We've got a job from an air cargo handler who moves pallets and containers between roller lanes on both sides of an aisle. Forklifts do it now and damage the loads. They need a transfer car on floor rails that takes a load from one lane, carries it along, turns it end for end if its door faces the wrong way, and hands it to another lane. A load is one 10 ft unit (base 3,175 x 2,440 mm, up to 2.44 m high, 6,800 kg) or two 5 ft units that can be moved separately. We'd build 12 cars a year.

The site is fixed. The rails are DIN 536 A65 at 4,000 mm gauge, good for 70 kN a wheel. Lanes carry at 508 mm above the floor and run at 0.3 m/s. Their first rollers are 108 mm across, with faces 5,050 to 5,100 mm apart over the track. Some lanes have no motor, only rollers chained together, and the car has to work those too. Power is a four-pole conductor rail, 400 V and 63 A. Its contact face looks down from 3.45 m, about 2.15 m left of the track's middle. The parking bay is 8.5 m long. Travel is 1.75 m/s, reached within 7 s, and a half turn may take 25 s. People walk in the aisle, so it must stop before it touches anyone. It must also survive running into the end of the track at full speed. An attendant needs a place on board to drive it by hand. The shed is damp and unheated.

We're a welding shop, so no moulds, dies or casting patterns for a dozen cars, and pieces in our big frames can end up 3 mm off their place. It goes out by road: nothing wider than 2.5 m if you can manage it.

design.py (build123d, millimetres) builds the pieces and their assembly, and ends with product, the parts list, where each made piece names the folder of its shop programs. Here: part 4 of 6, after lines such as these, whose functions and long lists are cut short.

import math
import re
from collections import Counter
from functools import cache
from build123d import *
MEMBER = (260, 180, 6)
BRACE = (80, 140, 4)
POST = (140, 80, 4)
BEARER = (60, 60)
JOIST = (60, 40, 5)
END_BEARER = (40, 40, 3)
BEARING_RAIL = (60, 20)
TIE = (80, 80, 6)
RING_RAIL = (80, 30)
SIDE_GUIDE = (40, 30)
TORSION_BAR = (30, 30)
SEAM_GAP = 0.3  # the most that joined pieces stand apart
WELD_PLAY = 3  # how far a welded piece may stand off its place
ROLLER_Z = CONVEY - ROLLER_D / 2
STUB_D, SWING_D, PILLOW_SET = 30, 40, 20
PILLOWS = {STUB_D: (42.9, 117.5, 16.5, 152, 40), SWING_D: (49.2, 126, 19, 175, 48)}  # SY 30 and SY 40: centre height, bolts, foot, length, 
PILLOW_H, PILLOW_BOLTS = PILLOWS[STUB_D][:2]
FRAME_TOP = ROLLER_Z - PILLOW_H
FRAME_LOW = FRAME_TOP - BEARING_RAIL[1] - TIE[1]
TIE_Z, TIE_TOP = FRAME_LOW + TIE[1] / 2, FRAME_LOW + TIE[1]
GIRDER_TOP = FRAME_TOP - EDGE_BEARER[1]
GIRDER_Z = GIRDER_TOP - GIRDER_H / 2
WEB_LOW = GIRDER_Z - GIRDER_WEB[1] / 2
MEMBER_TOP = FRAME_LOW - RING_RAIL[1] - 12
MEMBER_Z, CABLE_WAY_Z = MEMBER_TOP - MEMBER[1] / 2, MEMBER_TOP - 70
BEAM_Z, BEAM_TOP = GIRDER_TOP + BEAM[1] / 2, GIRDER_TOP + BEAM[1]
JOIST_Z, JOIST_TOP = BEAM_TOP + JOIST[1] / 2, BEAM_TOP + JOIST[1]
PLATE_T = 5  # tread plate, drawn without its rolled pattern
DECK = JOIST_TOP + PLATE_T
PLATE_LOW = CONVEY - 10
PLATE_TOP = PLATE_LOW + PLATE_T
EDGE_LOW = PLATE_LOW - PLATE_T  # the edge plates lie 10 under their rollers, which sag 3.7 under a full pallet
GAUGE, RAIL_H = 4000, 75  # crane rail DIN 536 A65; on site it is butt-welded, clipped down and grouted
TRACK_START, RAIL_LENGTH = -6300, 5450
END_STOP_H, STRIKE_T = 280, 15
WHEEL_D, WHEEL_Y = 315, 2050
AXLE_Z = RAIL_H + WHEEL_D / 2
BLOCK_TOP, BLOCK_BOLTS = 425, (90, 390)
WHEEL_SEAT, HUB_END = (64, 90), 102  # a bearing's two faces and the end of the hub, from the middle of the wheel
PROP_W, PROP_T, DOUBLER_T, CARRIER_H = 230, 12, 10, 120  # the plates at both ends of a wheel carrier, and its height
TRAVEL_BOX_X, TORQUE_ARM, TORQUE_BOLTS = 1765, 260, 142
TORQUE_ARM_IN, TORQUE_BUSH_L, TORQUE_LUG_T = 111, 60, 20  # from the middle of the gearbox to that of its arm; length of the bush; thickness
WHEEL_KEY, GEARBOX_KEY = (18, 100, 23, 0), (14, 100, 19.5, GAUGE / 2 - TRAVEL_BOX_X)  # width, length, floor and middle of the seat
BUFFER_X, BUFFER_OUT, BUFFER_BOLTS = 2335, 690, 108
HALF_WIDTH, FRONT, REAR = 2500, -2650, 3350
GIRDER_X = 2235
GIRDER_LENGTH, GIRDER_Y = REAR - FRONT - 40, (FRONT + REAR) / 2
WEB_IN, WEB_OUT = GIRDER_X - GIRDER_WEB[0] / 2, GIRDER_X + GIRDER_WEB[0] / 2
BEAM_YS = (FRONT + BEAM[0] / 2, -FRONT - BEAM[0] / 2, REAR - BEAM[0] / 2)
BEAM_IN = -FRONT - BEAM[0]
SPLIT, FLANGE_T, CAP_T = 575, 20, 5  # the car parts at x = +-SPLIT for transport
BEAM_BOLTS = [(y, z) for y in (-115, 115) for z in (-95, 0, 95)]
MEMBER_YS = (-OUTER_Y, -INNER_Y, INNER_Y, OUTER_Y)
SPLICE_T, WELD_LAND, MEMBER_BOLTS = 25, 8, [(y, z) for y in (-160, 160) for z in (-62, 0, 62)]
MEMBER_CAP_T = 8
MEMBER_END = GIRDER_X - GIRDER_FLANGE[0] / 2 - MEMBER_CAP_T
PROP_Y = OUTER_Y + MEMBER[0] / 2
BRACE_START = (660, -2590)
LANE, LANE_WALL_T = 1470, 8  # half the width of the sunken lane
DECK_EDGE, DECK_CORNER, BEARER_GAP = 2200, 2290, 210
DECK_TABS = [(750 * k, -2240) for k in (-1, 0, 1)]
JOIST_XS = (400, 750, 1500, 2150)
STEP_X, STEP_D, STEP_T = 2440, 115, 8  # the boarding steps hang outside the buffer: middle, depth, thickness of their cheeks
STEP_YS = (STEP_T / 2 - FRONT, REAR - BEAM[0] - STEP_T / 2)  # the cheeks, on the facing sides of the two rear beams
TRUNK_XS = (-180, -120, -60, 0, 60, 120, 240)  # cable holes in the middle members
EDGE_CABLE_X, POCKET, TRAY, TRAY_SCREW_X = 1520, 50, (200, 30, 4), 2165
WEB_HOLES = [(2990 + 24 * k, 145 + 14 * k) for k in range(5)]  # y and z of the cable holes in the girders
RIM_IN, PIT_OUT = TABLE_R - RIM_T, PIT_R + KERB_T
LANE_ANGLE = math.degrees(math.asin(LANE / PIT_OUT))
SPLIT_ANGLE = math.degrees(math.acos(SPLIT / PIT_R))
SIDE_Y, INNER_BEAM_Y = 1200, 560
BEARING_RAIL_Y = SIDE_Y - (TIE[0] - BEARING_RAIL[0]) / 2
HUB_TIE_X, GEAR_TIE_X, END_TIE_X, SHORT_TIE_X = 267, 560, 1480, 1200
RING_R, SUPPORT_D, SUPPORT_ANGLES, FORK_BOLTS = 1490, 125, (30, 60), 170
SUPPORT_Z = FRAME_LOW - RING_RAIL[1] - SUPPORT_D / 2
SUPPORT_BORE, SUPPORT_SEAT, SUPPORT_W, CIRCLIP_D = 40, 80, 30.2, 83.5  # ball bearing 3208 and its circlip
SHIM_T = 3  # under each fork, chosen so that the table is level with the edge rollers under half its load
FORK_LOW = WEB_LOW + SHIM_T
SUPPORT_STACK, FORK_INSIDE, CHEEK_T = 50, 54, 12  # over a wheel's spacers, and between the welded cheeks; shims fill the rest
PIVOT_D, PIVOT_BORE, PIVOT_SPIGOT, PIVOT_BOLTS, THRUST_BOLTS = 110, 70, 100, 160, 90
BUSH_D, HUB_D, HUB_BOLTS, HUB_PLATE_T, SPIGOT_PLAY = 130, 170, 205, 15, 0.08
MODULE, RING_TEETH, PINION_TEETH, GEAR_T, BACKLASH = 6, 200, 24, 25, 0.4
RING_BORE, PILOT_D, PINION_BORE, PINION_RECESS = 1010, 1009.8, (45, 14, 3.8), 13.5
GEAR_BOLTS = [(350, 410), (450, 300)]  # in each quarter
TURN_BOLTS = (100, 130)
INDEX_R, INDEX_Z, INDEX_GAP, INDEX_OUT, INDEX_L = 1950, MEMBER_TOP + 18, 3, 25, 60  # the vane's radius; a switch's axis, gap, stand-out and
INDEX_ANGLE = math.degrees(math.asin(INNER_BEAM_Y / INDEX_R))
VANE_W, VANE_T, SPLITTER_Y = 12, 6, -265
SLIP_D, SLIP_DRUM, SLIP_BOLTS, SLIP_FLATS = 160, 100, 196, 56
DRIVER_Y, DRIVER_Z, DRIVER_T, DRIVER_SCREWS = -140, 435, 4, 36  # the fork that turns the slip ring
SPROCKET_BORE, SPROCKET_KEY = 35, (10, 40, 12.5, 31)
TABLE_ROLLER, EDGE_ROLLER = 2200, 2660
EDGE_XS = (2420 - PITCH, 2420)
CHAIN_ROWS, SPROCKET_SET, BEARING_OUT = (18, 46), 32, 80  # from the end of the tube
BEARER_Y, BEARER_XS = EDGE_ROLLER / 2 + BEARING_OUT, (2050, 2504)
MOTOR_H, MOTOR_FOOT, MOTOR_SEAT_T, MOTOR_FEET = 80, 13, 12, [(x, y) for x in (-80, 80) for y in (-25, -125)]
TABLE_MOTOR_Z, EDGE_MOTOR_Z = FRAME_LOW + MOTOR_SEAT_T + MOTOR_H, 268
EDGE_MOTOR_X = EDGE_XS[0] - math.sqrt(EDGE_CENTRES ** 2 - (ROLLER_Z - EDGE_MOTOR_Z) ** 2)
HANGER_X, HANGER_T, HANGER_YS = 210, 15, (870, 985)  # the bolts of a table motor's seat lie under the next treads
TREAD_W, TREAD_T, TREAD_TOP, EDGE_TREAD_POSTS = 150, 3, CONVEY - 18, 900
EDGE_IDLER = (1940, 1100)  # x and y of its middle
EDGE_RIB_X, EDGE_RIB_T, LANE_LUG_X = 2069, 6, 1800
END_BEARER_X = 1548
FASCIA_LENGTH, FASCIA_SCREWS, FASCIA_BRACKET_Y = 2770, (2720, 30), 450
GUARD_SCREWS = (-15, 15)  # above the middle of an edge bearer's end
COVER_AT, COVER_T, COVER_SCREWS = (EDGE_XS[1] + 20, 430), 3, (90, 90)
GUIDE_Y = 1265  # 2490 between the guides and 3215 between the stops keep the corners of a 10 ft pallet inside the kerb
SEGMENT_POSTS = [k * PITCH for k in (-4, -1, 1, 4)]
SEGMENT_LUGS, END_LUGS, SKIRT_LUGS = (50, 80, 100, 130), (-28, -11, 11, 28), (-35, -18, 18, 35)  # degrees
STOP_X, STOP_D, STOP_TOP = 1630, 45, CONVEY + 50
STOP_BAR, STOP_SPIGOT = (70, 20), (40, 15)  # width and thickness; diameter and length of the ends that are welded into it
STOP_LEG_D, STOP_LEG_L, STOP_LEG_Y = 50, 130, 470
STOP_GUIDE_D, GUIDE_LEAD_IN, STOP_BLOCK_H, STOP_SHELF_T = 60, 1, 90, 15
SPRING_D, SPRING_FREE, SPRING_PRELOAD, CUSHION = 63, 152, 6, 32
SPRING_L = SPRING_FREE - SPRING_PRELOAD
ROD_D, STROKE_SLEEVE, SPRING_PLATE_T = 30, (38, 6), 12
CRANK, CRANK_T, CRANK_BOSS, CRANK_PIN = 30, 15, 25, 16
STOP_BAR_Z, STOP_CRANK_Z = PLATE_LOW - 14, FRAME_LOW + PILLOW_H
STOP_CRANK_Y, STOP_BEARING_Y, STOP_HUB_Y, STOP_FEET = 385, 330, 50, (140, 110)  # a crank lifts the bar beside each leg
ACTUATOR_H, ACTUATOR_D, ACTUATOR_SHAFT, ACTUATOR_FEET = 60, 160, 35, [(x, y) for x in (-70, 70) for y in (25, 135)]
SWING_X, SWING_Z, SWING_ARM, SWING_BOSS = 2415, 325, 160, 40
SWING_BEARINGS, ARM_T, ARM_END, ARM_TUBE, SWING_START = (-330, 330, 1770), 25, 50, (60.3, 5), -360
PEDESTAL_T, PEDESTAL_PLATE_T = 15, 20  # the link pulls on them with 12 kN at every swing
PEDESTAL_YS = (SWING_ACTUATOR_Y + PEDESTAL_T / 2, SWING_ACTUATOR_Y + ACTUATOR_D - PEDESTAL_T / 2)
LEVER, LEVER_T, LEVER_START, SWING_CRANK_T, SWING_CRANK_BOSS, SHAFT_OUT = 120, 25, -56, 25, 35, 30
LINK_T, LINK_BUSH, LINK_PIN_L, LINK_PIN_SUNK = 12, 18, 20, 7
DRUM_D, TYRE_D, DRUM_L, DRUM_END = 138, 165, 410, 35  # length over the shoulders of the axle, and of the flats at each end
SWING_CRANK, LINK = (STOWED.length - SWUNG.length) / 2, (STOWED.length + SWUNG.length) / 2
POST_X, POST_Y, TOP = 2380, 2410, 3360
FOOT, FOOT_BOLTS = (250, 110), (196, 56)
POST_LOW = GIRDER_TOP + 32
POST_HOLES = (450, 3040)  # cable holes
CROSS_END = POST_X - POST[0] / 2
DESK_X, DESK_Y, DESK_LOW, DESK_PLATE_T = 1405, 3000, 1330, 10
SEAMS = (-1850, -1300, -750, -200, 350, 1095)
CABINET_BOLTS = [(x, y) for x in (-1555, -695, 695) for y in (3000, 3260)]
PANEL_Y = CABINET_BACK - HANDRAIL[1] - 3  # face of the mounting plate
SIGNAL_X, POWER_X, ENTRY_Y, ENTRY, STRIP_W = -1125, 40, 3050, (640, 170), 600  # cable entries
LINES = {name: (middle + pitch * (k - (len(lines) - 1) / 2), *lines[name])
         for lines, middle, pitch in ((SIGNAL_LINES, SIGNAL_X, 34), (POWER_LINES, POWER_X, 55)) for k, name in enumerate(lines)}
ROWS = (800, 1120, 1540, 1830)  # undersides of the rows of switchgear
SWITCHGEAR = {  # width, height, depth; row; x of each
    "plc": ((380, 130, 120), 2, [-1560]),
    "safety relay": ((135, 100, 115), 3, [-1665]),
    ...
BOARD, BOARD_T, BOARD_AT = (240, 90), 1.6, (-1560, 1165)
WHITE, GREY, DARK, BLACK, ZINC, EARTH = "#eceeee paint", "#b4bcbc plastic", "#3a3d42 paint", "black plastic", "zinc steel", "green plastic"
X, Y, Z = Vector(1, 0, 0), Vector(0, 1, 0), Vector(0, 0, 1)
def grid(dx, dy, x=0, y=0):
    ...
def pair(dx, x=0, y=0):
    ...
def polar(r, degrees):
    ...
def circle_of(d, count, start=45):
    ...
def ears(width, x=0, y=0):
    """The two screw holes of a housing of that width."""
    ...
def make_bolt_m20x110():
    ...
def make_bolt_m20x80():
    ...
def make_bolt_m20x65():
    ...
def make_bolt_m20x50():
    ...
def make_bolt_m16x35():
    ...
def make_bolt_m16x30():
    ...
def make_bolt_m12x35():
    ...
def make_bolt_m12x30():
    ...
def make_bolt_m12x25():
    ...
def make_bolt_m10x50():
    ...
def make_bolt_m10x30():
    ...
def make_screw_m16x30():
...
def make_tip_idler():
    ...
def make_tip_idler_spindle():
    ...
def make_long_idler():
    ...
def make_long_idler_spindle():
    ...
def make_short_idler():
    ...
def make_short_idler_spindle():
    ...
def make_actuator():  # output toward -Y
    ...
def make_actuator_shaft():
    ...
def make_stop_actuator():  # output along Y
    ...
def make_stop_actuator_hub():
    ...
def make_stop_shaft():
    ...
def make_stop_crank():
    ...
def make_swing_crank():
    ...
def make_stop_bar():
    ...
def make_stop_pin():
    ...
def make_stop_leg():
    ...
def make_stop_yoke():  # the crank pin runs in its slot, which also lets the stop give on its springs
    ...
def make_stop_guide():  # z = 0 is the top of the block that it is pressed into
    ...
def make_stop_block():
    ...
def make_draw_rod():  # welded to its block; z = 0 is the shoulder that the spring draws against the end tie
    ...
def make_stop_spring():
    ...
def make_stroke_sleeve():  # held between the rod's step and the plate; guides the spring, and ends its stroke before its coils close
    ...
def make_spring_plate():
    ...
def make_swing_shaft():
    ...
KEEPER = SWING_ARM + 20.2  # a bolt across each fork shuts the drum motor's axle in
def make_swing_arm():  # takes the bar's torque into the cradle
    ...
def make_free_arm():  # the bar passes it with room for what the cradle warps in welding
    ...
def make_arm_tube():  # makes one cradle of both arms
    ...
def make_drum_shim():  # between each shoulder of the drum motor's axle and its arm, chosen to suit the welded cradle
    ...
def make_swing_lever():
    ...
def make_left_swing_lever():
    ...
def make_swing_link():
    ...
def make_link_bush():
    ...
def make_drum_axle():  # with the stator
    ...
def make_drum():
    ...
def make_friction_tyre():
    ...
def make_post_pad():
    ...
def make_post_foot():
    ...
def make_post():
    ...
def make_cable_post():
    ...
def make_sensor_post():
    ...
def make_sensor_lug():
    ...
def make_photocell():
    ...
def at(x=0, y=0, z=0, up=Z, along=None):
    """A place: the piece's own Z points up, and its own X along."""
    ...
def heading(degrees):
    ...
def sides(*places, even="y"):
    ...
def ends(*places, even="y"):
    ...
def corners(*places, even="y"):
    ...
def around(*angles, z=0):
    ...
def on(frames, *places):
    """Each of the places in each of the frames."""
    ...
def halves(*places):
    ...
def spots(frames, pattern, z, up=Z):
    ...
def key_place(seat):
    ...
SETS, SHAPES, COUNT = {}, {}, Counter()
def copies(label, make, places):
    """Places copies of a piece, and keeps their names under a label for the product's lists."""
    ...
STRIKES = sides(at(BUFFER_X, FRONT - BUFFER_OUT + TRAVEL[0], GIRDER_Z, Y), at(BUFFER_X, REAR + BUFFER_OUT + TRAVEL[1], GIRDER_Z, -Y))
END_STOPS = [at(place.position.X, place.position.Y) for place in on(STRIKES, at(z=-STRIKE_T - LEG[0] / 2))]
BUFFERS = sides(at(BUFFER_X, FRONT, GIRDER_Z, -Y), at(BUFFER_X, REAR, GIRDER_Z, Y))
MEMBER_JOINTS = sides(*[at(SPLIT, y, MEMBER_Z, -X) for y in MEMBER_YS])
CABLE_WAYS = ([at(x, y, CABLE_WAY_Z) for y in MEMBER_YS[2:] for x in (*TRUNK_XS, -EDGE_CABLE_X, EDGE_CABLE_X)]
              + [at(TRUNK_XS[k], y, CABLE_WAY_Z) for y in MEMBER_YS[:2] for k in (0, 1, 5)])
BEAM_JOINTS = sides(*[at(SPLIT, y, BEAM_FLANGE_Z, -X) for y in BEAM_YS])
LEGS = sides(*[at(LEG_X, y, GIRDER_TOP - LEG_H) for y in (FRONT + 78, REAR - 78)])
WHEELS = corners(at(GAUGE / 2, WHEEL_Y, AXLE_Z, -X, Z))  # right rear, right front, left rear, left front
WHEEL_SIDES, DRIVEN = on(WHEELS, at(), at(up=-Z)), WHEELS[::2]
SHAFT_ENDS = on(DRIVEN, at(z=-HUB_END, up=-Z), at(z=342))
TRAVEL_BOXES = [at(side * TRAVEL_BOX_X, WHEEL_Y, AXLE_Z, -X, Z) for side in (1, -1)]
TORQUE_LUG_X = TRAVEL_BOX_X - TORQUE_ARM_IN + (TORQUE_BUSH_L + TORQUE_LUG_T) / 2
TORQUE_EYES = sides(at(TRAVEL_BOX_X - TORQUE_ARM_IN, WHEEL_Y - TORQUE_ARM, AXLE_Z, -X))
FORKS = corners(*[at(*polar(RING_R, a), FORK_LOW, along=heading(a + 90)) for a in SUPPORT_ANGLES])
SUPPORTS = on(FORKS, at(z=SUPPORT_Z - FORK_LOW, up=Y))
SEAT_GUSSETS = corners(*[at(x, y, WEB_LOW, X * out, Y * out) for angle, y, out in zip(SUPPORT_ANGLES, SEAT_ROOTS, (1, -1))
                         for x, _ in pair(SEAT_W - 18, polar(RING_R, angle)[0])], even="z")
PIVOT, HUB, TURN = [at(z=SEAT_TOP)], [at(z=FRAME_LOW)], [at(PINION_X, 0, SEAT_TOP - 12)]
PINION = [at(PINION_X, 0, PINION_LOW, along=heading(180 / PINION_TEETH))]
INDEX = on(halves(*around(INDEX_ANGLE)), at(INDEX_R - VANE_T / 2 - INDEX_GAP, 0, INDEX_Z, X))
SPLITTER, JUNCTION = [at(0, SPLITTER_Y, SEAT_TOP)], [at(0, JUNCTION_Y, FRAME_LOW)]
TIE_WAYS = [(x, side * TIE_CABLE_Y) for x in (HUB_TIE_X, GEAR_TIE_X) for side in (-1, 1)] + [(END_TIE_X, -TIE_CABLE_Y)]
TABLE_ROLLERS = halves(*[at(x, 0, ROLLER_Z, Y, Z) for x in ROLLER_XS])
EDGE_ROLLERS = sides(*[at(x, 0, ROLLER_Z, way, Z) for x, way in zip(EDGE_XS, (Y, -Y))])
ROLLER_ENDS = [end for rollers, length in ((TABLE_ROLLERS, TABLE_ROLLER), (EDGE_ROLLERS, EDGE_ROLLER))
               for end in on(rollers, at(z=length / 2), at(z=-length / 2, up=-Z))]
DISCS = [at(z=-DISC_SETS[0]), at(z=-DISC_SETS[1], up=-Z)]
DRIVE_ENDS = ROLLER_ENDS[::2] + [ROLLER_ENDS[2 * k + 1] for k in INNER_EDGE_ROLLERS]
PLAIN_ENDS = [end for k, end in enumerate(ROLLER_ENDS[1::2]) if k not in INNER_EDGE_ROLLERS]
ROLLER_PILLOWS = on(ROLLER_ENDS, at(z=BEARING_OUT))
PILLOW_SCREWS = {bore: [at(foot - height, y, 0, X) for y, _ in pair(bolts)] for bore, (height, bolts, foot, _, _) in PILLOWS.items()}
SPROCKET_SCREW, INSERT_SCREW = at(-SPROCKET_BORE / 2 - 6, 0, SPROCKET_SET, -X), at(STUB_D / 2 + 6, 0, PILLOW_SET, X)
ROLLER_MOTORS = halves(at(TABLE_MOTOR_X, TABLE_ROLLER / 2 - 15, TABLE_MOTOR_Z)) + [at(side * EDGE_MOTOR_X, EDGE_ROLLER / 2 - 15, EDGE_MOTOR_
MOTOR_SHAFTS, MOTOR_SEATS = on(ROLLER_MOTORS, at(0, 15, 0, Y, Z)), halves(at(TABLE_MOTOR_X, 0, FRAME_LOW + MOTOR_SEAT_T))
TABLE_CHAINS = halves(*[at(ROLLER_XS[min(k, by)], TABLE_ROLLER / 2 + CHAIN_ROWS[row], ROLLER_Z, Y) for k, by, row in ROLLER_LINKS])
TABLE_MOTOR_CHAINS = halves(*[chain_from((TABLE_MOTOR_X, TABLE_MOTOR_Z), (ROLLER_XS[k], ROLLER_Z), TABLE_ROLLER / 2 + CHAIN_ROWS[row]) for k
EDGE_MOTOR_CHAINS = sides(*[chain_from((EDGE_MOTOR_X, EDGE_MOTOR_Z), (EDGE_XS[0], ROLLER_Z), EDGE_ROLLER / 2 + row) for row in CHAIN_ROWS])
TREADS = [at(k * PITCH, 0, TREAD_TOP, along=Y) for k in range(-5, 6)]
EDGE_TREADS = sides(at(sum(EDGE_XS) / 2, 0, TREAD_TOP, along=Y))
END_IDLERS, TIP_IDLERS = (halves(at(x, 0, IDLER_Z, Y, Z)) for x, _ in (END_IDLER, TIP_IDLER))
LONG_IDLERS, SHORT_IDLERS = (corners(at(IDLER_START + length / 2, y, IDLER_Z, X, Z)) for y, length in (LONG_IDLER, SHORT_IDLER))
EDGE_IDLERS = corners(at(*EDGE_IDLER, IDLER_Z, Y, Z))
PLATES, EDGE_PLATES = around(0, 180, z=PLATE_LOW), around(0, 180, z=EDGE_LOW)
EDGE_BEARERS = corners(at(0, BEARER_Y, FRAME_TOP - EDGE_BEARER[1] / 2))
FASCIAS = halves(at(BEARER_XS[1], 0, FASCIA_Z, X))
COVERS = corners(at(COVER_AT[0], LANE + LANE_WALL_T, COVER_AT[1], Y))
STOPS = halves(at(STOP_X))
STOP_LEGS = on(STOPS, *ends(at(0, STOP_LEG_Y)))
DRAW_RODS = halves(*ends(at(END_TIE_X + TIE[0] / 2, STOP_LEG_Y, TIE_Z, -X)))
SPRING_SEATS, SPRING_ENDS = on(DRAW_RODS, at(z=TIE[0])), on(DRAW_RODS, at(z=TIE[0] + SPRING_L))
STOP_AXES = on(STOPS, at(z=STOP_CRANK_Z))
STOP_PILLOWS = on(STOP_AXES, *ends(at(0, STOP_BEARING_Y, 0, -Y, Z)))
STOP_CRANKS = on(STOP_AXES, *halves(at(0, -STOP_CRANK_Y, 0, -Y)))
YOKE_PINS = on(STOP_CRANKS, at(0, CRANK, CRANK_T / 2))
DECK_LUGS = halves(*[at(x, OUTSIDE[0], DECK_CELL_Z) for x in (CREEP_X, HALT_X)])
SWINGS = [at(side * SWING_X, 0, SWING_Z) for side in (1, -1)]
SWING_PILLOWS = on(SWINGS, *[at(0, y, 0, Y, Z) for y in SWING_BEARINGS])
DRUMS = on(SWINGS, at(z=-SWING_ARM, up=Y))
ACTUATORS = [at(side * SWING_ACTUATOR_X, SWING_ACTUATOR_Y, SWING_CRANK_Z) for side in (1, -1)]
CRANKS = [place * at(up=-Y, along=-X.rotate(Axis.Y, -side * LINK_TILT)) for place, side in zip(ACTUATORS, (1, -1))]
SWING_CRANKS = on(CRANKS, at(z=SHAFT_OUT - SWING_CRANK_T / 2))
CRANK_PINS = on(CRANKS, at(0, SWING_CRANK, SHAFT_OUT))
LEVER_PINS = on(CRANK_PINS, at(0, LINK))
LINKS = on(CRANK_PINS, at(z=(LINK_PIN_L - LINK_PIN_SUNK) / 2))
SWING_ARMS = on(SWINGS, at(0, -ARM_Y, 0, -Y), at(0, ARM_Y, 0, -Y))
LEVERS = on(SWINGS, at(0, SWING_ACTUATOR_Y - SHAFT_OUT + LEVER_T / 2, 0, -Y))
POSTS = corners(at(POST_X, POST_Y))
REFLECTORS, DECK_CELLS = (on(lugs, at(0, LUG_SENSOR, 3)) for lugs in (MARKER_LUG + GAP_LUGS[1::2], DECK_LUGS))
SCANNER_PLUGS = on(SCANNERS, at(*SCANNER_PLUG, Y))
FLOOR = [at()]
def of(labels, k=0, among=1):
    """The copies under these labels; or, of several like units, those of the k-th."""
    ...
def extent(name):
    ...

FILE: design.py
def touch(a, b):
    p, q = extent(a), extent(b)
    near = all(low - SEAM_GAP <= high for low, high in zip((*p.min, *q.min), (*q.max, *p.max)))
    return near and SHAPES[a].distance_to(SHAPES[b]) <= SEAM_GAP


def joined(how, labels, others):
    """A join wherever a copy of the first labels touches one of the others."""
    first = of(labels)
    return [[a, b, how] for a in first for b in of(others) if (b not in first or a < b) and touch(a, b)]


def listed(vector):
    return [round(v, 4) + 0.0 for v in vector]


def put(names, way=Z, travel=400):
    return [{"put": of(names) if isinstance(names, str) else names, "from": listed(way), "travel": travel}]


def by_way(names, way_of, travel):
    steps = {}
    for name in of(names) if isinstance(names, str) else names:
        steps.setdefault(tuple(listed(way_of(name))), []).append(name)
    return [step for way, batch in steps.items() for step in put(batch, way, travel)]


def fit(names, travel=60, way=Z):
    """Each copy comes along an axis of its own."""
    return by_way(names, lambda name: (SHAPES[name].location * Pos(way)).position - SHAPES[name].position, travel)


def inward(names, axis, travel=100):
    """Each copy comes from its own side of the car; a negative axis turns that round."""
    return by_way(names, lambda name: axis * math.copysign(1, extent(name).center().dot(Vector(*map(abs, axis)))), travel)


def singly(steps):
    return [{**step, "put": [name]} for step in steps for name in step["put"]]


def group(name, steps, way=Z, travel=600):
    move = {"path": [listed(v) for v in way]} if isinstance(way, list) else {"from": listed(way), "travel": travel}
    return [{"group": name, "steps": steps}, {"put": ["@" + name], **move}]


def hinge(name, parent, place, **more):
    """A hinge about the Z of a place; it moves the body of the same name."""
    return {"name": name, "type": "hinge", "on": parent, "moves": name, "at": listed(place.position), "axis": listed(Plane(place).z_dir), **more}


def slide(name, parent, place, **more):
    return {**hinge(name, parent, place, **more), "type": "slide"}


def cable(d, *way, finish="black rubber"):
    """way: its corners, which are rounded; a body's name stands before those that lie on it."""
    points, body = [], "chassis"
    for item in way:
        if isinstance(item, str):
            body = item
        else:
            points.append((body, Vector(item)))
    through = []
    for k, ((body_a, a), (body_b, b)) in enumerate(zip(points, points[1:])):
        run, first, last = (b - a).normalized(), k == 0, k == len(points) - 2
        bend = min(5 * d, (b - a).length * (0.9 if first or last else 0.48))
        through += [[body_a, listed(a + run * bend * (not first)), listed(run)], [body_b, listed(b - run * bend * (not last)), listed(run)]]
    return {"d": d, "finish": finish, "through": through}


def lead(name, *way, **look):
    """A cable from its terminal strip down through its gland, and on by that way."""
    x, d, lane = LINES[name]
    return cable(d, (x, PANEL_Y - 25, ROWS[0]), (x, PANEL_Y - 25, DECK + 150), (x, WEB_HOLES[lane][0], DECK + 150), *way, **look)


def by_tray(name, to_x, *way, **look):
    """Along its lane in the tray."""
    x, _, lane = LINES[name]
    return lead(name, (x, *WEB_HOLES[lane]), (to_x, *WEB_HOLES[lane]), *way, **look)


def by_trunk(name, hole, to_y, *way):
    """Forward through the middle cross members."""
    return by_tray(name, TRUNK_XS[hole], (TRUNK_XS[hole], to_y, WEB_HOLES[4][1]), *way)


def by_pocket(name, side, to_y, *way):
    """Through a girder's web, and forward along its outside."""
    _, d, lane = LINES[name]
    x = side * (WEB_OUT + max(POCKET, 5.5 * d))
    return by_tray(name, x, (x, to_y, WEB_HOLES[lane][1]), *way)


def lug(stud, ahead=0):
    """The mouth of the ring terminal on an earth stud, or a point so far ahead of it."""
    return (stud * Pos(24 + ahead, 0, 6)).position


def to_plug(k):
    """The last two corners of a cable that comes from behind into the plug of the k-th scanner."""
    return [(SCANNER_PLUGS[k] * Pos(0, behind, 26)).position for behind in (65, 15)]


def earth_lead(stud, *way):
    """By that way, and in a slack loop down to a stud on the cabinet's floor."""
    return cable(4, *way, "chassis", lug(stud, 100) + 180 * Z, lug(stud, 50), lug(stud), finish=EARTH)


def from_board(terminal, z):
    """From the mouth of a terminal on the relay board, up or down to that height."""
    x, y = BOARD_AT[0] + terminal[0], PANEL_Y - 17
    return (x, y, BOARD_AT[1] + terminal[1]), (x, y, z)


def port(kind, k):
    """x and z where a wire meets a unit, and z of the duct that it comes from: above the terminal strips, under all else."""
    size, row, xs = SWITCHGEAR[kind]
    z = ROWS[row] + size[1] * (row == 0)
    return xs[k], z, z + (65 if row == 0 else -65)


def wire(d, source, load, k=0, j=0):
    """On the mounting plate, from one unit to another; it changes rows behind a stile."""
    (xa, za, duct_a), (xb, zb, duct_b) = port(source, k), port(load, j)
    y, riser = PANEL_Y - 28, min(SEAMS[1:-1], key=lambda x: abs(x - xb))
    if za == ROWS[3] and xa > SEAMS[3]:  # comes down before the braking resistors, and so keeps out of the hot air over them
        riser = max(riser, SEAMS[3])
    change = [(riser, y, duct_a), (riser, y, duct_b)] if za != zb else []
    return cable(d, (xa + 10, y, za), (xa + 10, y, duct_a), *change, (xb - 10, y, duct_b), (xb - 10, y, zb))


if __name__ == "__main__":
    assembly = Compound(children=[
        *copies("rails", make_rail, sides(*[at(GAUGE / 2, TRACK_START + k * RAIL_LENGTH, along=Y) for k in (1, 0)])),  # Rail
        *copies("end stop bases", make_end_stop_base, on(END_STOPS, at(z=7.5))),  # End stop base
        *copies("end stop posts", make_end_stop_post, on(END_STOPS, at(z=15, up=X, along=Z))),  # End stop post
        *copies("end stop caps", make_leg_cap, on(END_STOPS, at(z=15 + END_STOP_H + CAP_T / 2))),  # Leg cap
        *copies("strike plates", make_strike_plate, on(STRIKES, at(z=-STRIKE_T / 2))),  # Strike plate
        *copies("lower flanges", make_lower_flange, sides(at(GIRDER_X, GIRDER_Y, WEB_LOW - 6, along=Y), even="z")),  # Lower flange
        *copies("upper flanges", make_upper_flange, sides(at(GIRDER_X, GIRDER_Y, GIRDER_TOP - 6, along=Y))),  # Upper flange
        *copies("webs", make_girder_web, sides(at(GIRDER_X, GIRDER_Y, GIRDER_Z, along=Y))),  # Girder web
        *copies("buffer plates", make_buffer_plate, on(BUFFERS, at(z=-10))),  # Buffer plate
        *copies("outer members", make_outer_member, sides(*[at(0, y, MEMBER_Z) for y in MEMBER_YS])),  # Outer member
        *copies("member caps", make_member_cap, sides(*[at(MEMBER_END + MEMBER_CAP_T / 2, y, 0, X) for y in MEMBER_YS], even="z")),  # Member cap
        *copies("middle members", make_middle_member, [at(0, y, MEMBER_Z) for y in MEMBER_YS]),  # Middle member
        *copies("member flanges", make_member_flange, on(MEMBER_JOINTS, at(z=SPLICE_T / 2))),  # Member flange
        *copies("tapped flanges", make_tapped_flange, on(MEMBER_JOINTS, at(z=-SPLICE_T / 2))),  # Tapped flange
        *copies("member bolts", make_bolt_m20x50, spots(MEMBER_JOINTS, MEMBER_BOLTS, SPLICE_T)),  # Bolt M20x50
        *copies("outer beams", make_outer_beam, sides(*[at(0, y, BEAM_Z) for y in BEAM_YS])),  # Outer beam
        *copies("middle beams", make_front_middle_beam, [at(0, BEAM_YS[0], BEAM_Z, -Y)]),  # Front middle beam
        *copies("middle beams", make_middle_beam, [at(0, y, BEAM_Z) for y in BEAM_YS[1:]]),  # Middle beam
        *copies("inner flanges", make_beam_flange, on(BEAM_JOINTS, at(z=FLANGE_T / 2))),  # Beam flange
        *copies("outer flanges", make_beam_flange, on(BEAM_JOINTS, at(z=-FLANGE_T / 2))),  # Beam flange
        *copies("beam bolts", make_bolt_m20x65, spots(BEAM_JOINTS, BEAM_BOLTS, FLANGE_T)),  # Bolt M20x65
        *copies("beam nuts", make_nut_m20, spots(BEAM_JOINTS, BEAM_BOLTS, -FLANGE_T, -Z)),  # Nut M20
        *copies("beam caps", make_beam_cap, sides(*[at(HALF_WIDTH - CAP_T / 2, y, BEAM_Z, X) for y in BEAM_YS])),  # Beam cap
        *copies("step cheeks", make_step_cheek, [at(STEP_X, y, 0, -Y) for y in STEP_YS]),  # Step cheek
        *copies("boarding steps", make_boarding_step, [at(STEP_X, sum(STEP_YS) / 2, k * DECK / 3, along=Y) for k in (1, 2)]),  # Boarding step
        *copies("legs", make_leg, on(LEGS, at(up=X, along=Z))),  # Leg
        *copies("leg caps", make_leg_cap, on(LEGS, at(z=-CAP_T / 2))),  # Leg cap
        *copies("braces", make_brace, sides(at(*BRACE_START, GIRDER_TOP - BRACE[1] / 2, along=heading(45)), even="z")),  # Brace
        *copies("brace caps", make_tube_cap, on(sides(at(*BRACE_START, GIRDER_TOP - BRACE[1] / 2, heading(225), Z)), at(z=CAP_T / 2))),  # Tube cap
        *copies("props", make_carrier_prop, corners(at(GAUGE / 2, PROP_Y + PROP_T / 2, 0, -Y), even="z")),  # Carrier prop
        *copies("doublers", make_carrier_doubler, corners(at(GAUGE / 2, BEAM_IN - DOUBLER_T / 2, 0, -Y), even="z")),  # Carrier doubler
        *copies("carriers", make_wheel_carrier, corners(at(GAUGE / 2, 0, BLOCK_TOP, along=Y))),  # Wheel carrier
        *copies("torque lugs", make_torque_lug, sides(at(TORQUE_LUG_X, WHEEL_Y - TORQUE_ARM, AXLE_Z, X), even="z")),  # Torque lug
        *copies("support seats", make_inner_seat, corners(at(*polar(RING_R, SUPPORT_ANGLES[0]), WEB_LOW - 10), even="z")),  # Inner seat
        *copies("support seats", make_outer_seat, corners(at(*polar(RING_R, SUPPORT_ANGLES[1]), WEB_LOW - 10), even="z")),  # Outer seat
        *copies("seat gussets", make_seat_gusset, SEAT_GUSSETS),  # Seat gusset
        *copies("pivot seat", make_pivot_seat, on(PIVOT, at(z=-10))),  # Pivot seat
        *copies("drive seats", make_turn_drive_seat, on(TURN, at(z=6))),  # Turn drive seat
        *copies("drive seats", make_edge_motor_seat, [at(side * EDGE_MOTOR_X, 0, EDGE_MOTOR_Z - MOTOR_H - MOTOR_SEAT_T / 2) for side in (1, -1)]),  # Edge motor seat
        *copies("edge bearers", make_edge_bearer, EDGE_BEARERS),  # Edge bearer
        *copies("shelves", make_bearing_shelf, sides(*[at(0, y, SWING_Z - PILLOWS[SWING_D][0] - BEARER[1] / 2) for y in SWING_BEARINGS])),  # Bearing shelf
        *copies("shelf ribs", make_shelf_rib, sides(*[at(0, y, 0, -Y) for y in SWING_BEARINGS], even="z")),  # Shelf rib
        *copies("inner stiffeners", make_inner_stiffener, sides(*[at(WEB_IN, y, GIRDER_Z, Y, -X) for y in SWING_BEARINGS + PEDESTAL_YS], even="z")),  # Inner stiffener
        *copies("outer stiffeners", make_outer_stiffener, sides(*[at(WEB_OUT, y, GIRDER_Z, -Y) for y in PEDESTAL_YS], even="z")),  # Outer stiffener
        *copies("pedestals", make_pedestal, sides(*[at(0, y, 0, -Y) for y in PEDESTAL_YS], even="z")),  # Pedestal
        *copies("pedestal plates", make_pedestal_plate, sides(ACTUATORS[0] * at(z=-ACTUATOR_H - PEDESTAL_PLATE_T / 2), even="z")),  # Pedestal plate
        *copies("lane walls", make_lane_wall, corners(at(0, LANE + LANE_WALL_T / 2, 0, -Y), even="z")),  # Lane wall
        *copies("chain guards", make_chain_guard, corners(at(BEARER_XS[1] + CAP_T / 2, up=X), even="z")),  # Chain guard
        *copies("guard screws", make_button_screw, on(EDGE_BEARERS, *[at(BEARER_XS[1] + CAP_T, 0, z, X) for z in GUARD_SCREWS])),  # Button screw
        *copies("fascia brackets", make_fascia_bracket, corners(at(0, FASCIA_BRACKET_Y, 0, -Y), even="z")),  # Fascia bracket
        *copies("fascias", make_side_fascia, FASCIAS),  # Side fascia
        *copies("fascia screws", make_button_screw, spots(FASCIAS, grid(*FASCIA_SCREWS), CAP_T)),  # Button screw
        *copies("covers", make_bearing_cover, on(COVERS, at(z=COVER_T / 2))),  # Bearing cover
        *copies("cover screws", make_screw_m6x12, spots(COVERS, grid(*COVER_SCREWS), COVER_T)),  # Screw M6x12
        *copies("skirts", make_skirt, around(-LANE_ANGLE, 180 - LANE_ANGLE, z=MEMBER_TOP)),  # Skirt
        *copies("outer kerbs", make_outer_kerb, halves(*around(LANE_ANGLE, 180.1 - SPLIT_ANGLE, z=MEMBER_TOP))),  # Outer kerb
        *copies("middle kerbs", make_middle_kerb, halves(*around(SPLIT_ANGLE, z=FRAME_TOP))),  # Middle kerb
        *copies("joists", make_front_middle_joist, sides(at(JOIST_XS[0], 0, JOIST_Z, -Z, -Y), even="z")),  # Front middle joist
        *copies("joists", make_front_kerb_joist, sides(at(JOIST_XS[1], 0, JOIST_Z, -Z, -Y), even="z")),  # Front kerb joist
        *copies("joists", make_front_joist, sides(*[at(x, 0, JOIST_Z, along=-Y) for x in JOIST_XS[2:]])),  # Front joist
        *copies("joists", make_rear_middle_joist, sides(at(JOIST_XS[0], 0, JOIST_Z, along=Y), even="z")),  # Rear middle joist
        *copies("joists", make_rear_kerb_joist, sides(at(JOIST_XS[1], 0, JOIST_Z, along=Y), even="z")),  # Rear kerb joist
        *copies("joists", make_rear_joist, sides(*[at(x, 0, JOIST_Z, along=Y) for x in JOIST_XS[2:]])),  # Rear joist
        *copies("joists", make_platform_joist, sides(at(HALF_WIDTH - JOIST[0] / 2, 0, JOIST_Z, along=Y))),  # Platform joist
        *copies("deck bearers", make_front_bearer, sides(at(0, FRONT + JOIST[0] / 2, JOIST_Z))),  # Front bearer
        *copies("deck bearers", make_rear_bearer, sides(at(0, REAR - JOIST[0] / 2, JOIST_Z))),  # Rear bearer
        *copies("deck bearers", make_middle_bearer, sides(*[at(0, y, JOIST_Z) for y in (FRONT + JOIST[0] / 2, REAR - JOIST[0] / 2)])),  # Middle bearer
        *copies("gap caps", make_bearer_cap, [at(0, y, JOIST_Z, X) for y in (FRONT + JOIST[0] / 2, REAR - JOIST[0] / 2)]),  # Bearer cap
        *copies("bearer caps", make_bearer_cap, sides(at(DECK_CORNER + 1.5, FRONT + JOIST[0] / 2, JOIST_Z, X), at(HALF_WIDTH + 1.5, REAR - JOIST[0] / 2, JOIST_Z, X))),  # Bearer cap
        *copies("gap caps", make_bearer_cap, sides(*[at(x, y, JOIST_Z, X) for x, _ in pair(BEARER_GAP - 3, SPLIT) for y in (FRONT + JOIST[0] / 2, REAR - JOIST[0] / 2)])),  # Bearer cap
        *copies("gap caps", make_bearer_cap, sides(at(HALF_WIDTH - JOIST[0] / 2, BEAM_IN - 1.5, JOIST_Z, Y))),  # Bearer cap
        *copies("deck pads", make_cabinet_pad, spots(FLOOR, CABINET_BOLTS, JOIST_TOP - 10)),  # Cabinet pad
        *copies("deck pads", make_desk_pad, [at(DESK_X, DESK_Y, JOIST_TOP - 7.5)]),  # Desk pad
        *copies("skirt lugs", make_screw_lug, on(halves(*around(*SKIRT_LUGS)), at(PIT_OUT + 20, 0, EDGE_LOW - 5))),  # Screw lug
        *copies("lane lugs", make_screw_lug, corners(at(LANE_LUG_X, LANE - 20, EDGE_LOW - 5))),  # Screw lug
        *copies("edge posts", make_plate_post, corners(at(sum(EDGE_XS) / 2, BEARER_Y, FRAME_TOP, X, Z))),  # Plate post
        *copies("edge posts", make_edge_tread_saddle, corners(at(sum(EDGE_XS) / 2, EDGE_TREAD_POSTS, GIRDER_TOP, Y, Z))),  # Edge tread saddle
        *copies("post pads", make_post_pad, on(POSTS, at(z=GIRDER_TOP + 10))),  # Post pad
        *copies("tray", make_cable_tray, [at(0, ENTRY_Y, WEB_LOW)]),  # Cable tray
        *copies("grommets", make_grommet, on(CABLE_WAYS, *ends(at(0, (MEMBER[0] - MEMBER[2]) / 2, 0, Y)))),  # Grommet
        *copies("web grommets", make_web_grommet, sides(*[at(GIRDER_X, y, z, X) for y, z in WEB_HOLES])),  # Web grommet
        *copies("tray screws", make_button_screw, spots(FLOOR, pair(2 * TRAY_SCREW_X, 0, ENTRY_Y), WEB_LOW + TRAY[2])),  # Button screw
        *copies("decks", make_front_left_deck, [at(z=JOIST_TOP)]),  # Front left deck
        *copies("decks", make_front_middle_deck, [at(z=JOIST_TOP)]),  # Front middle deck
        *copies("decks", make_front_right_deck, [at(z=JOIST_TOP)]),  # Front right deck
        *copies("decks", make_rear_left_deck, [at(z=JOIST_TOP)]),  # Rear left deck
        *copies("decks", make_rear_middle_deck, [at(z=JOIST_TOP)]),  # Rear middle deck
        *copies("decks", make_rear_right_deck, [at(z=JOIST_TOP)]),  # Rear right deck
        *copies("platforms", make_left_platform, [at(z=JOIST_TOP)]),  # Left platform
        *copies("platforms", make_middle_platform, [at(z=JOIST_TOP)]),  # Middle platform
        *copies("platforms", make_right_platform, [at(z=JOIST_TOP)]),  # Right platform
        *copies("deck screws", make_deck_screw, spots(FLOOR, DECK_SCREWS, DECK)),  # Deck screw
        *copies("deck tabs", make_deck_tab, spots(FLOOR, DECK_TABS, DECK + 1.5)),  # Deck tab
        *copies("edge plates", make_edge_plate, EDGE_PLATES),  # Edge plate
        *copies("pit edgings", make_pit_edging, EDGE_PLATES),  # Pit edging
        *copies("left covers", make_left_chain_cover, PLATES),  # Left chain cover
        *copies("right covers", make_right_chain_cover, PLATES),  # Right chain cover
        *copies("edge ribs", make_edge_rib, halves(at(EDGE_RIB_X, up=X))),  # Edge rib
        *copies("idler hangers", make_idler_hanger, corners(at(0, EDGE_IDLER[1] - END_RIBS[0], 0, -Y), even="z")),  # Idler hanger
        *copies("long hangers", make_long_idler_hanger, corners(at(0, EDGE_IDLER[1] + END_RIBS[0], 0, -Y), even="z")),  # Long idler hanger
        *copies("edge plate screws", make_deck_screw, spots(EDGE_PLATES, PIT_SCREWS + EDGE_PLATE_SCREWS, PLATE_T) + spots(PLATES, CHAIN_COVER_SCREWS, PLATE_T)),  # Deck screw
        *copies("wheel blocks", make_wheel_block, WHEELS),  # Wheel block
        *copies("wheels", make_travel_wheel, WHEELS[:2]),  # Travel wheel
        *copies("wheels", make_plain_wheel, WHEELS[2:]),  # Plain wheel
        *copies("wheel outers", make_wheel_bearing_outer, on(WHEEL_SIDES, at(z=WHEEL_SEAT[0]))),  # Wheel bearing outer
        *copies("wheel inners", make_wheel_bearing_inner, on(WHEEL_SIDES, at(z=WHEEL_SEAT[0]))),  # Wheel bearing inner
        *copies("block clips", make_block_circlip, on(WHEEL_SIDES, at(z=WHEEL_SEAT[1]))),  # Block circlip
        *copies("hub clips", make_hub_circlip, on(WHEEL_SIDES, at(z=WHEEL_SEAT[1]))),  # Hub circlip
        *copies("block bolts", make_bolt_m16x30, on(WHEELS, *[at(BLOCK_H + 10, y, z, X) for z, y in grid(*BLOCK_BOLTS)])),  # Bolt M16x30
        *copies("drive shafts", make_drive_shaft, DRIVEN),  # Drive shaft
        *copies("drive keys", make_wheel_key, on(DRIVEN, key_place(WHEEL_KEY))),  # Wheel key
        *copies("gearbox keys", make_gearbox_key, on(DRIVEN, key_place(GEARBOX_KEY))),  # Gearbox key
        *copies("shaft washers", make_shaft_washer, on(SHAFT_ENDS, at(z=4))),  # Shaft washer
        *copies("shaft locks", make_lock_washer_m16, on(SHAFT_ENDS, at(z=8))),  # Lock washer M16
        *copies("shaft bolts", make_bolt_m16x30, on(SHAFT_ENDS, at(z=11.4))),  # Bolt M16x30
        *copies("travel motors", make_travel_gearmotor, TRAVEL_BOXES),  # Travel gearmotor
        *copies("travel outputs", make_travel_output, TRAVEL_BOXES),  # Travel output
        *copies("torque arms", make_torque_arm, [box * at(z=side * TORQUE_ARM_IN) for box, side in zip(TRAVEL_BOXES, (1, -1))]),  # Torque arm
        *copies("arm bolts", make_bolt_m12x30, spots(DRIVEN, circle_of(TORQUE_BOLTS, 4), 352)),  # Bolt M12x30
        *copies("torque eyes", make_torque_eye, TORQUE_EYES),  # Torque eye

        *copies("torque bushes", make_torque_bush, on(TORQUE_EYES, at(z=-TORQUE_BUSH_L / 2))),  # Torque bush
        *copies("torque bolts", make_bolt_m20x80, on(TORQUE_EYES, at(z=TORQUE_BUSH_L / 2))),  # Bolt M20x80
        *copies("buffers", make_buffer_body, BUFFERS),  # Buffer body
        *copies("buffer rods", make_buffer_rod, BUFFERS),  # Buffer rod
        *copies("buffer bolts", make_bolt_m12x30, spots(BUFFERS, circle_of(BUFFER_BOLTS, 4), 14)),  # Bolt M12x30
        *copies("shims", make_fork_shim, on(FORKS, at(z=-SHIM_T / 2))),  # Fork shim
        *copies("fork bases", make_fork_base, on(FORKS, at(z=6))),  # Fork base
        *copies("fork cheeks", make_fork_cheek, on(FORKS, *[at(0, y, SUPPORT_Z - FORK_LOW, -Y) for y, _ in pair(FORK_INSIDE + CHEEK_T)])),  # Fork cheek
        *copies("fork bolts", make_bolt_m16x35, spots(FORKS, pair(FORK_BOLTS), 12)),  # Bolt M16x35
        *copies("support wheels", make_support_wheel, SUPPORTS),  # Support wheel
        *copies("support outers", make_support_bearing_outer, on(SUPPORTS, at(z=-SUPPORT_W / 2))),  # Support bearing outer
        *copies("support inners", make_support_bearing_inner, on(SUPPORTS, at(z=-SUPPORT_W / 2))),  # Support bearing inner
        *copies("circlips", make_circlip, on(SUPPORTS, at(z=SUPPORT_W / 2))),  # Circlip
        *copies("spacers", make_bearing_spacer, on(SUPPORTS, at(), at(up=-Z))),  # Bearing spacer
        *copies("axle shims", make_axle_shim, on(SUPPORTS, at(z=SUPPORT_STACK / 2), at(z=-SUPPORT_STACK / 2, up=-Z))),  # Axle shim
        *copies("support axles", make_bolt_m20x110, on(SUPPORTS, at(z=FORK_INSIDE / 2 + CHEEK_T))),  # Bolt M20x110
        *copies("support nuts", make_nut_m20, on(SUPPORTS, at(z=-FORK_INSIDE / 2 - CHEEK_T, up=-Z))),  # Nut M20
        *copies("pivot", make_pivot, PIVOT),  # Pivot
        *copies("pivot bolts", make_bolt_m12x30, spots(PIVOT, circle_of(PIVOT_BOLTS, 6, 0), 14)),  # Bolt M12x30
        *copies("nipple", make_grease_nipple, on(PIVOT, at(THRUST_BOLTS / 2, 0, PIVOT_H))),  # Grease nipple
        *copies("thrust plate", make_thrust_plate, on(PIVOT, at(z=PIVOT_H + 4))),  # Thrust plate
        *copies("thrust screws", make_screw_m8x20, spots(PIVOT, circle_of(THRUST_BOLTS, 4), PIVOT_H + 8)),  # Screw M8x20
        *copies("slip ring", make_slip_ring, PIVOT),  # Slip ring
        *copies("rotor", make_slip_ring_rotor, PIVOT),  # Slip ring rotor
        *copies("slip ring screws", make_screw_m8x20, spots(PIVOT, circle_of(SLIP_BOLTS, 4), -28, -Z)),  # Screw M8x20
        *copies("driver post", make_driver_post, [at(0, DRIVER_Y, 0, Y, Z)]),  # Driver post
        *copies("driver", make_slip_ring_driver, [at(z=DRIVER_Z + DRIVER_T / 2)]),  # Slip ring driver
        *copies("driver screws", make_screw_m6x12, spots(FLOOR, pair(DRIVER_SCREWS, 0, DRIVER_Y), DRIVER_Z + DRIVER_T)),  # Screw M6x12
        *copies("index switch", make_index_switch, INDEX),  # Index switch
        *copies("index brackets", make_index_bracket, on(INDEX, at(z=-INDEX_OUT - VANE_T / 2))),  # Index bracket
        *copies("index nuts", make_index_nut, on(INDEX, at(z=-INDEX_OUT), at(z=-INDEX_OUT - VANE_T, up=-Z))),  # Index nut
        *copies("vane", make_index_vane, on(around(INDEX_ANGLE), at(INDEX_R, up=X))),  # Index vane
        *copies("splitter", make_index_splitter, SPLITTER),  # Index splitter
        *copies("splitter screws", make_screw_m5x12, spots(SPLITTER, ears(40), 5)),  # Screw M5x12
        *copies("turn motor", make_turn_gearmotor, TURN),  # Turn gearmotor
        *copies("turn output", make_turn_output, on(PINION, at(z=-5))),  # Turn output
        *copies("turn bolts", make_bolt_m12x30, spots(TURN, grid(*TURN_BOLTS), 12)),  # Bolt M12x30
        *copies("pinion", make_pinion, PINION),  # Pinion
        *copies("pinion washer", make_pinion_washer, on(PINION, at(z=PINION_H - PINION_RECESS + 2))),  # Pinion washer
        *copies("pinion lock", make_lock_washer_m10, on(PINION, at(z=PINION_H - PINION_RECESS + 4))),  # Lock washer M10
        *copies("pinion bolt", make_bolt_m10x30, on(PINION, at(z=PINION_H - PINION_RECESS + 6.5))),  # Bolt M10x30
        *copies("side beams", make_side_beam, halves(at(0, SIDE_Y, TIE_Z))),  # Side beam
        *copies("bearing rails", make_bearing_rail, halves(at(0, BEARING_RAIL_Y, FRAME_TOP - BEARING_RAIL[1] / 2))),  # Bearing rail
        *copies("inner beams", make_inner_beam, halves(at(0, INNER_BEAM_Y, TIE_Z))),  # Inner beam
        *copies("long ties", make_long_tie, halves(*[at(x, 0, TIE_Z, along=Y) for x in (HUB_TIE_X, GEAR_TIE_X)])),  # Long tie
        *copies("end ties", make_end_tie, halves(at(END_TIE_X, 0, TIE_Z, along=Y))),  # End tie
        *copies("short ties", make_short_tie, halves(*[at(x, 0, TIE_Z, along=Y) for x in (-SHORT_TIE_X, 0, SHORT_TIE_X)])),  # Short tie
        *copies("hub plate", make_hub_plate, on(HUB, at(z=-HUB_PLATE_T / 2))),  # Hub plate
        *copies("gear lugs", make_gear_lug, corners(at(z=FRAME_LOW + 6), even="z")),  # Gear lug
        *copies("motor hangers", make_motor_hanger, spots(MOTOR_SEATS, pair(2 * HANGER_X), HANGER_T / 2)),  # Motor hanger
        *copies("motor seats", make_table_motor_seat, on(MOTOR_SEATS, at(z=-MOTOR_SEAT_T / 2))),  # Table motor seat
        *copies("hanger bolts", make_bolt_m12x35, spots(MOTOR_SEATS, HANGER_BOLTS, HANGER_T)),  # Bolt M12x35
        *copies("stop seats", make_stop_seat, on(STOPS, at(z=FRAME_LOW - 6))),  # Stop seat
        *copies("stop shelves", make_stop_shelf, corners(at(STOP_X, STOP_LEG_Y, FRAME_LOW - STOP_SHELF_T / 2), even="z")),  # Stop shelf
        *copies("ring rails", make_ring_rail, around(0, 90, 180, 270, z=FRAME_LOW - RING_RAIL[1])),  # Ring rail
        *copies("rims", make_rim, around(45, 135, 225, 315, z=FRAME_LOW)),  # Rim
        *copies("ribs", make_centre_rib, corners(at(SEGMENT_RIBS[0], up=X), even="z")),  # Centre rib
        *copies("ribs", make_middle_rib, corners(at(SEGMENT_RIBS[1], up=X), even="z")),  # Middle rib
        *copies("ribs", make_outer_rib, corners(at(SEGMENT_RIBS[2], up=X), even="z")),  # Outer rib
        *copies("ribs", make_tip_rib, corners(at(0, END_RIBS[0], up=-Y), even="z")),  # Tip rib
        *copies("ribs", make_end_rib, corners(at(0, END_RIBS[1], up=-Y), even="z")),  # End rib
        *copies("rim lugs", make_screw_lug, on(halves(*around(*SEGMENT_LUGS, *END_LUGS)), at(RIM_IN - 20.1, 0, PLATE_LOW - 5))),  # Screw lug
        *copies("table posts", make_plate_post, halves(*[at(x, SIDE_Y, FRAME_TOP, X, Z) for x in SEGMENT_POSTS])),  # Plate post
        *copies("table posts", make_tread_saddle, on(TREADS, *[at(x, 0, TIE_TOP - TREAD_TOP, X, Z) for x in (-INNER_BEAM_Y, INNER_BEAM_Y)])),  # Tread saddle
        *copies("tie grommets", make_grommet, halves(*[at(x + s * (TIE[0] - TIE[2]) / 2, y, TIE_Z, X * s) for x, y in TIE_WAYS for s in (-1, 1)])),  # Grommet
        *copies("deck lugs", make_sensor_lug, DECK_LUGS),  # Sensor lug
        *copies("deck cells", make_photocell, DECK_CELLS),  # Photocell
        *copies("deck cell screws", make_screw_m5x12, spots(DECK_CELLS, ears(50), 5)),  # Screw M5x12
        *copies("hub", make_hub, HUB),  # Hub
        *copies("pivot bush", make_pivot_bush, HUB),  # Pivot bush
        *copies("hub bolts", make_bolt_m12x30, spots(HUB, circle_of(HUB_BOLTS, 6, 0), 15)),  # Bolt M12x30
        *copies("ring gear", make_ring_gear, on(HUB, at(z=-GEAR_T))),  # Ring gear
        *copies("gear bolts", make_bolt_m12x30, corners(*spots(HUB, GEAR_BOLTS, 12))),  # Bolt M12x30
        *copies("table box", make_table_box, JUNCTION),  # Table box
        *copies("table box screws", make_screw_m5x12, spots(JUNCTION, ears(140), 5)),  # Screw M5x12
        *copies("segment plates", make_segment_plate, PLATES),  # Segment plate
        *copies("end plates", make_end_plate, PLATES),  # End plate
        *copies("end bearers", make_end_bearer, on(PLATES, at(END_BEARER_X, 0, -END_BEARER[1] / 2, along=Y))),  # End bearer
        *copies("segment edgings", make_segment_edging, PLATES),  # Segment edging
        *copies("end edgings", make_end_edging, PLATES),  # End edging
        *copies("table plate screws", make_deck_screw, spots(PLATES, POST_SCREWS + SEGMENT_SCREWS + END_SCREWS, PLATE_T)),  # Deck screw
        *copies("side guides", make_side_guide, halves(at(0, GUIDE_Y, PLATE_TOP + SIDE_GUIDE[1] / 2))),  # Side guide
        *copies("guide nuts", make_nut_m10, spots(PLATES, GUIDE_BOLTS, 0, -Z)),  # Nut M10
        *copies("guide bolts", make_bolt_m10x50, spots(PLATES, GUIDE_BOLTS, PLATE_T + SIDE_GUIDE[1])),  # Bolt M10x50
        *copies("treads", make_tread, TREADS[1:-1]),  # Tread
        *copies("treads", make_sensor_tread, halves(TREADS[-1])),  # Sensor tread
        *copies("tread screws", make_button_screw, spots(TREADS, pair(2 * INNER_BEAM_Y), 0)),  # Button screw
        *copies("edge treads", make_edge_tread, EDGE_TREADS),  # Edge tread
        *copies("edge tread screws", make_button_screw, spots(EDGE_TREADS, pair(2 * EDGE_TREAD_POSTS), 0)),  # Button screw
        *copies("tubes", make_roller_tube, TABLE_ROLLERS),  # Roller tube
        *copies("tubes", make_edge_roller_tube, EDGE_ROLLERS),  # Edge roller tube
        *copies("discs", make_roller_disc, on(ROLLER_ENDS[:2 * len(TABLE_ROLLERS)], *DISCS)),  # Roller disc
        *copies("discs", make_edge_roller_disc, on(ROLLER_ENDS[2 * len(TABLE_ROLLERS):], *DISCS)),  # Edge roller disc
        *copies("drive stubs", make_drive_stub, DRIVE_ENDS),  # Drive stub
        *copies("plain stubs", make_plain_stub, PLAIN_ENDS),  # Plain stub
        *copies("sprocket keys", make_sprocket_key, on(DRIVE_ENDS, key_place(SPROCKET_KEY))),  # Sprocket key
        *copies("sprockets", make_twin_sprocket, DRIVE_ENDS),  # Twin sprocket
        *copies("sprocket screws", make_set_screw, on(DRIVE_ENDS, SPROCKET_SCREW)),  # Set screw
        *copies("pillows", make_pillow_block, ROLLER_PILLOWS),  # Pillow block
        *copies("inserts", make_pillow_insert, ROLLER_PILLOWS),  # Pillow insert
        *copies("set screws", make_set_screw, on(ROLLER_PILLOWS, INSERT_SCREW)),  # Set screw
        *copies("pillow bolts", make_bolt_m12x30, on(ROLLER_PILLOWS, *PILLOW_SCREWS[STUB_D])),  # Bolt M12x30
        *copies("roller motors", make_roller_gearmotor, ROLLER_MOTORS),  # Roller gearmotor
        *copies("motor shafts", make_roller_motor_shaft, MOTOR_SHAFTS),  # Roller motor shaft
        *copies("motor sprockets", make_twin_sprocket, MOTOR_SHAFTS),  # Twin sprocket
        *copies("motor sprocket screws", make_set_screw, on(MOTOR_SHAFTS, SPROCKET_SCREW)),  # Set screw
        *copies("motor screws", make_bolt_m12x25, spots(ROLLER_MOTORS, MOTOR_FEET, MOTOR_FOOT - MOTOR_H)),  # Bolt M12x25
        *copies("table chains", make_roller_chain, TABLE_CHAINS),  # Roller chain
        *copies("edge chains", make_roller_chain, sides(at(EDGE_XS[0], -EDGE_ROLLER / 2 - CHAIN_ROWS[1], ROLLER_Z, Y))),  # Roller chain
        *copies("table motor chains", make_table_motor_chain, TABLE_MOTOR_CHAINS),  # Table motor chain
        *copies("edge motor chains", make_edge_motor_chain, EDGE_MOTOR_CHAINS),  # Edge motor chain
        *copies("idlers", make_end_idler, END_IDLERS),  # End idler
        *copies("idlers", make_long_idler, LONG_IDLERS),  # Long idler
        *copies("idlers", make_short_idler, SHORT_IDLERS),  # Short idler
        *copies("idlers", make_tip_idler, TIP_IDLERS + EDGE_IDLERS),  # Tip idler
        *copies("table spindles", make_end_idler_spindle, END_IDLERS),  # End idler spindle
        *copies("table spindles", make_long_idler_spindle, LONG_IDLERS),  # Long idler spindle
        *copies("table spindles", make_short_idler_spindle, SHORT_IDLERS),  # Short idler spindle
        *copies("table spindles", make_tip_idler_spindle, TIP_IDLERS),  # Tip idler spindle
        *copies("edge spindles", make_tip_idler_spindle, EDGE_IDLERS),  # Tip idler spindle
        *copies("stop blocks", make_stop_block, on(STOP_LEGS, at(z=FRAME_LOW, up=Y, along=Z))),  # Stop block
        *copies("stop guides", make_stop_guide, on(STOP_LEGS, at(z=FRAME_LOW + STOP_BLOCK_H))),  # Stop guide
        *copies("draw rods", make_draw_rod, DRAW_RODS),  # Draw rod
        *copies("stroke sleeves", make_stroke_sleeve, on(SPRING_ENDS, at(z=(CUSHION - SPRING_L) / 2))),  # Stroke sleeve
        *copies("stop springs", make_stop_spring, SPRING_SEATS),  # Stop spring
        *copies("spring plates", make_spring_plate, on(SPRING_ENDS, at(z=SPRING_PLATE_T / 2))),  # Spring plate
        *copies("spring bolts", make_bolt_m16x35, on(SPRING_ENDS, at(z=SPRING_PLATE_T))),  # Bolt M16x35
        *copies("stop bars", make_stop_bar, on(STOPS, at(z=STOP_BAR_Z))),  # Stop bar
        *copies("stop pins", make_stop_pin, on(STOPS, *[at(0, y, STOP_BAR_Z + STOP_BAR[1] / 2) for y in STOP_PINS])),  # Stop pin
        *copies("stop legs", make_stop_leg, on(STOP_LEGS, at(z=STOP_BAR_Z - STOP_BAR[1] / 2, up=-Z))),  # Stop leg
        *copies("yokes", make_stop_yoke, on(YOKE_PINS, at(z=6))),  # Stop yoke
        *copies("stop actuators", make_stop_actuator, STOP_AXES),  # Stop actuator
        *copies("stop hubs", make_stop_actuator_hub, on(STOP_AXES, at(up=Y))),  # Stop actuator hub
        *copies("stop screws", make_screw_m8x20, spots(STOP_AXES, grid(*STOP_FEET), 10 - PILLOW_H)),  # Screw M8x20
        *copies("stop shafts", make_stop_shaft, on(STOP_AXES, at(along=Y))),  # Stop shaft
        *copies("stop pillows", make_pillow_block, STOP_PILLOWS),  # Pillow block
        *copies("stop inserts", make_pillow_insert, STOP_PILLOWS),  # Pillow insert
        *copies("stop set screws", make_set_screw, on(STOP_PILLOWS, INSERT_SCREW)),  # Set screw
        *copies("stop bolts", make_bolt_m12x30, on(STOP_PILLOWS, *PILLOW_SCREWS[STUB_D])),  # Bolt M12x30
        *copies("stop cranks", make_stop_crank, STOP_CRANKS),  # Stop crank
        *copies("stop dowels", make_pin_8x50, on(STOP_AXES, *[at(-CRANK_BOSS, y, 0, X) for y in (-STOP_CRANK_Y, STOP_HUB_Y, STOP_CRANK_Y)])),  # Pin 8x50
        *copies("yoke pins", make_crank_pin, YOKE_PINS),  # Crank pin
        *copies("actuators", make_actuator, ACTUATORS),  # Actuator
        *copies("actuator screws", make_screw_m10x25, spots(ACTUATORS, ACTUATOR_FEET, 10 - ACTUATOR_H)),  # Screw M10x25
        *copies("actuator shafts", make_actuator_shaft, CRANKS),  # Actuator shaft
        *copies("cranks", make_swing_crank, SWING_CRANKS),  # Swing crank
        *copies("crank dowels", make_pin_12x70, on(SWING_CRANKS, at(-SWING_CRANK_BOSS, up=X))),  # Pin 12x70
        *copies("crank pins", make_link_pin, on(CRANK_PINS, at(z=-LINK_PIN_SUNK))),  # Link pin
        *copies("lever pins", make_link_pin, on(LEVER_PINS, at(z=-LINK_PIN_SUNK))),  # Link pin
        *copies("links", make_swing_link, LINKS),  # Swing link
        *copies("link bushes", make_link_bush, spots(LINKS, [(0, 0), (0, LINK)], -LINK_T / 2)),  # Link bush
        *copies("swing shafts", make_swing_shaft, on(SWINGS, at(along=Y))),  # Swing shaft
        *copies("swing arms", make_swing_arm, SWING_ARMS[1::2]),  # Swing arm
        *copies("free arms", make_free_arm, SWING_ARMS[::2]),  # Free arm
        *copies("arm tubes", make_arm_tube, on(SWINGS, at(up=Y))),  # Arm tube
        *copies("keepers", make_bolt_m10x50, on(SWING_ARMS, at(ARM_END / 2, -KEEPER, 0, X))),  # Bolt M10x50
        *copies("swing levers", make_swing_lever, LEVERS[:1]),  # Swing lever
        *copies("swing levers", make_left_swing_lever, LEVERS[1:]),  # Left swing lever
        *copies("arm screws", make_set_screw, on(SWING_ARMS[1::2], at(0, TORSION_BAR[0] / 2 + 6, 0, Y))),  # Set screw
        *copies("lever screws", make_set_screw, on(LEVERS, at(0, TORSION_BAR[0] / 2 + 6, 0, Y))),  # Set screw
        *copies("swing pillows", make_swing_pillow_block, SWING_PILLOWS),  # Swing pillow block
        *copies("swing inserts", make_swing_pillow_insert, SWING_PILLOWS),  # Swing pillow insert
        *copies("swing set screws", make_set_screw, on(SWING_PILLOWS, at(TORSION_BAR[0] / 2 + 6, 0, PILLOW_SET, X))),  # Set screw
        *copies("swing bolts", make_bolt_m12x35, on(SWING_PILLOWS, *PILLOW_SCREWS[SWING_D])),  # Bolt M12x35
        *copies("drum axles", make_drum_axle, DRUMS),  # Drum axle
        *copies("drum shims", make_drum_shim, on(DRUMS, *[at(z=side * (DRUM_L + WELD_PLAY) / 2, up=Z * side) for side in (-1, 1)])),  # Drum shim
        *copies("drums", make_drum, DRUMS),  # Drum
        *copies("tyres", make_friction_tyre, on(DRUMS, at(z=-120, up=-Z), at(z=120))),  # Friction tyre
        *copies("feet", make_post_foot, on(POSTS, at(z=POST_LOW - 6))),  # Post foot
        *copies("foot screws", make_screw_m16x30, spots(POSTS, grid(*FOOT_BOLTS), POST_LOW)),  # Screw M16x30
        *copies("posts", make_post, on(POSTS[:2], at(up=-X, along=Z))),  # Post
        *copies("posts", make_sensor_post, [at(-POST_X, -POST_Y, 0, X, Z)]),  # Sensor post
        *copies("posts", make_cable_post, [at(-POST_X, POST_Y, 0, X, Z)]),  # Cable post
        *copies("feed grommets", make_post_grommet, [at(-CROSS_END - POST[2] / 2, POST_Y, z, X) for z in POST_HOLES]),  # Post grommet
        *copies("post caps", make_tube_cap, on(POSTS, at(z=TOP - CAP_T / 2))),  # Tube cap
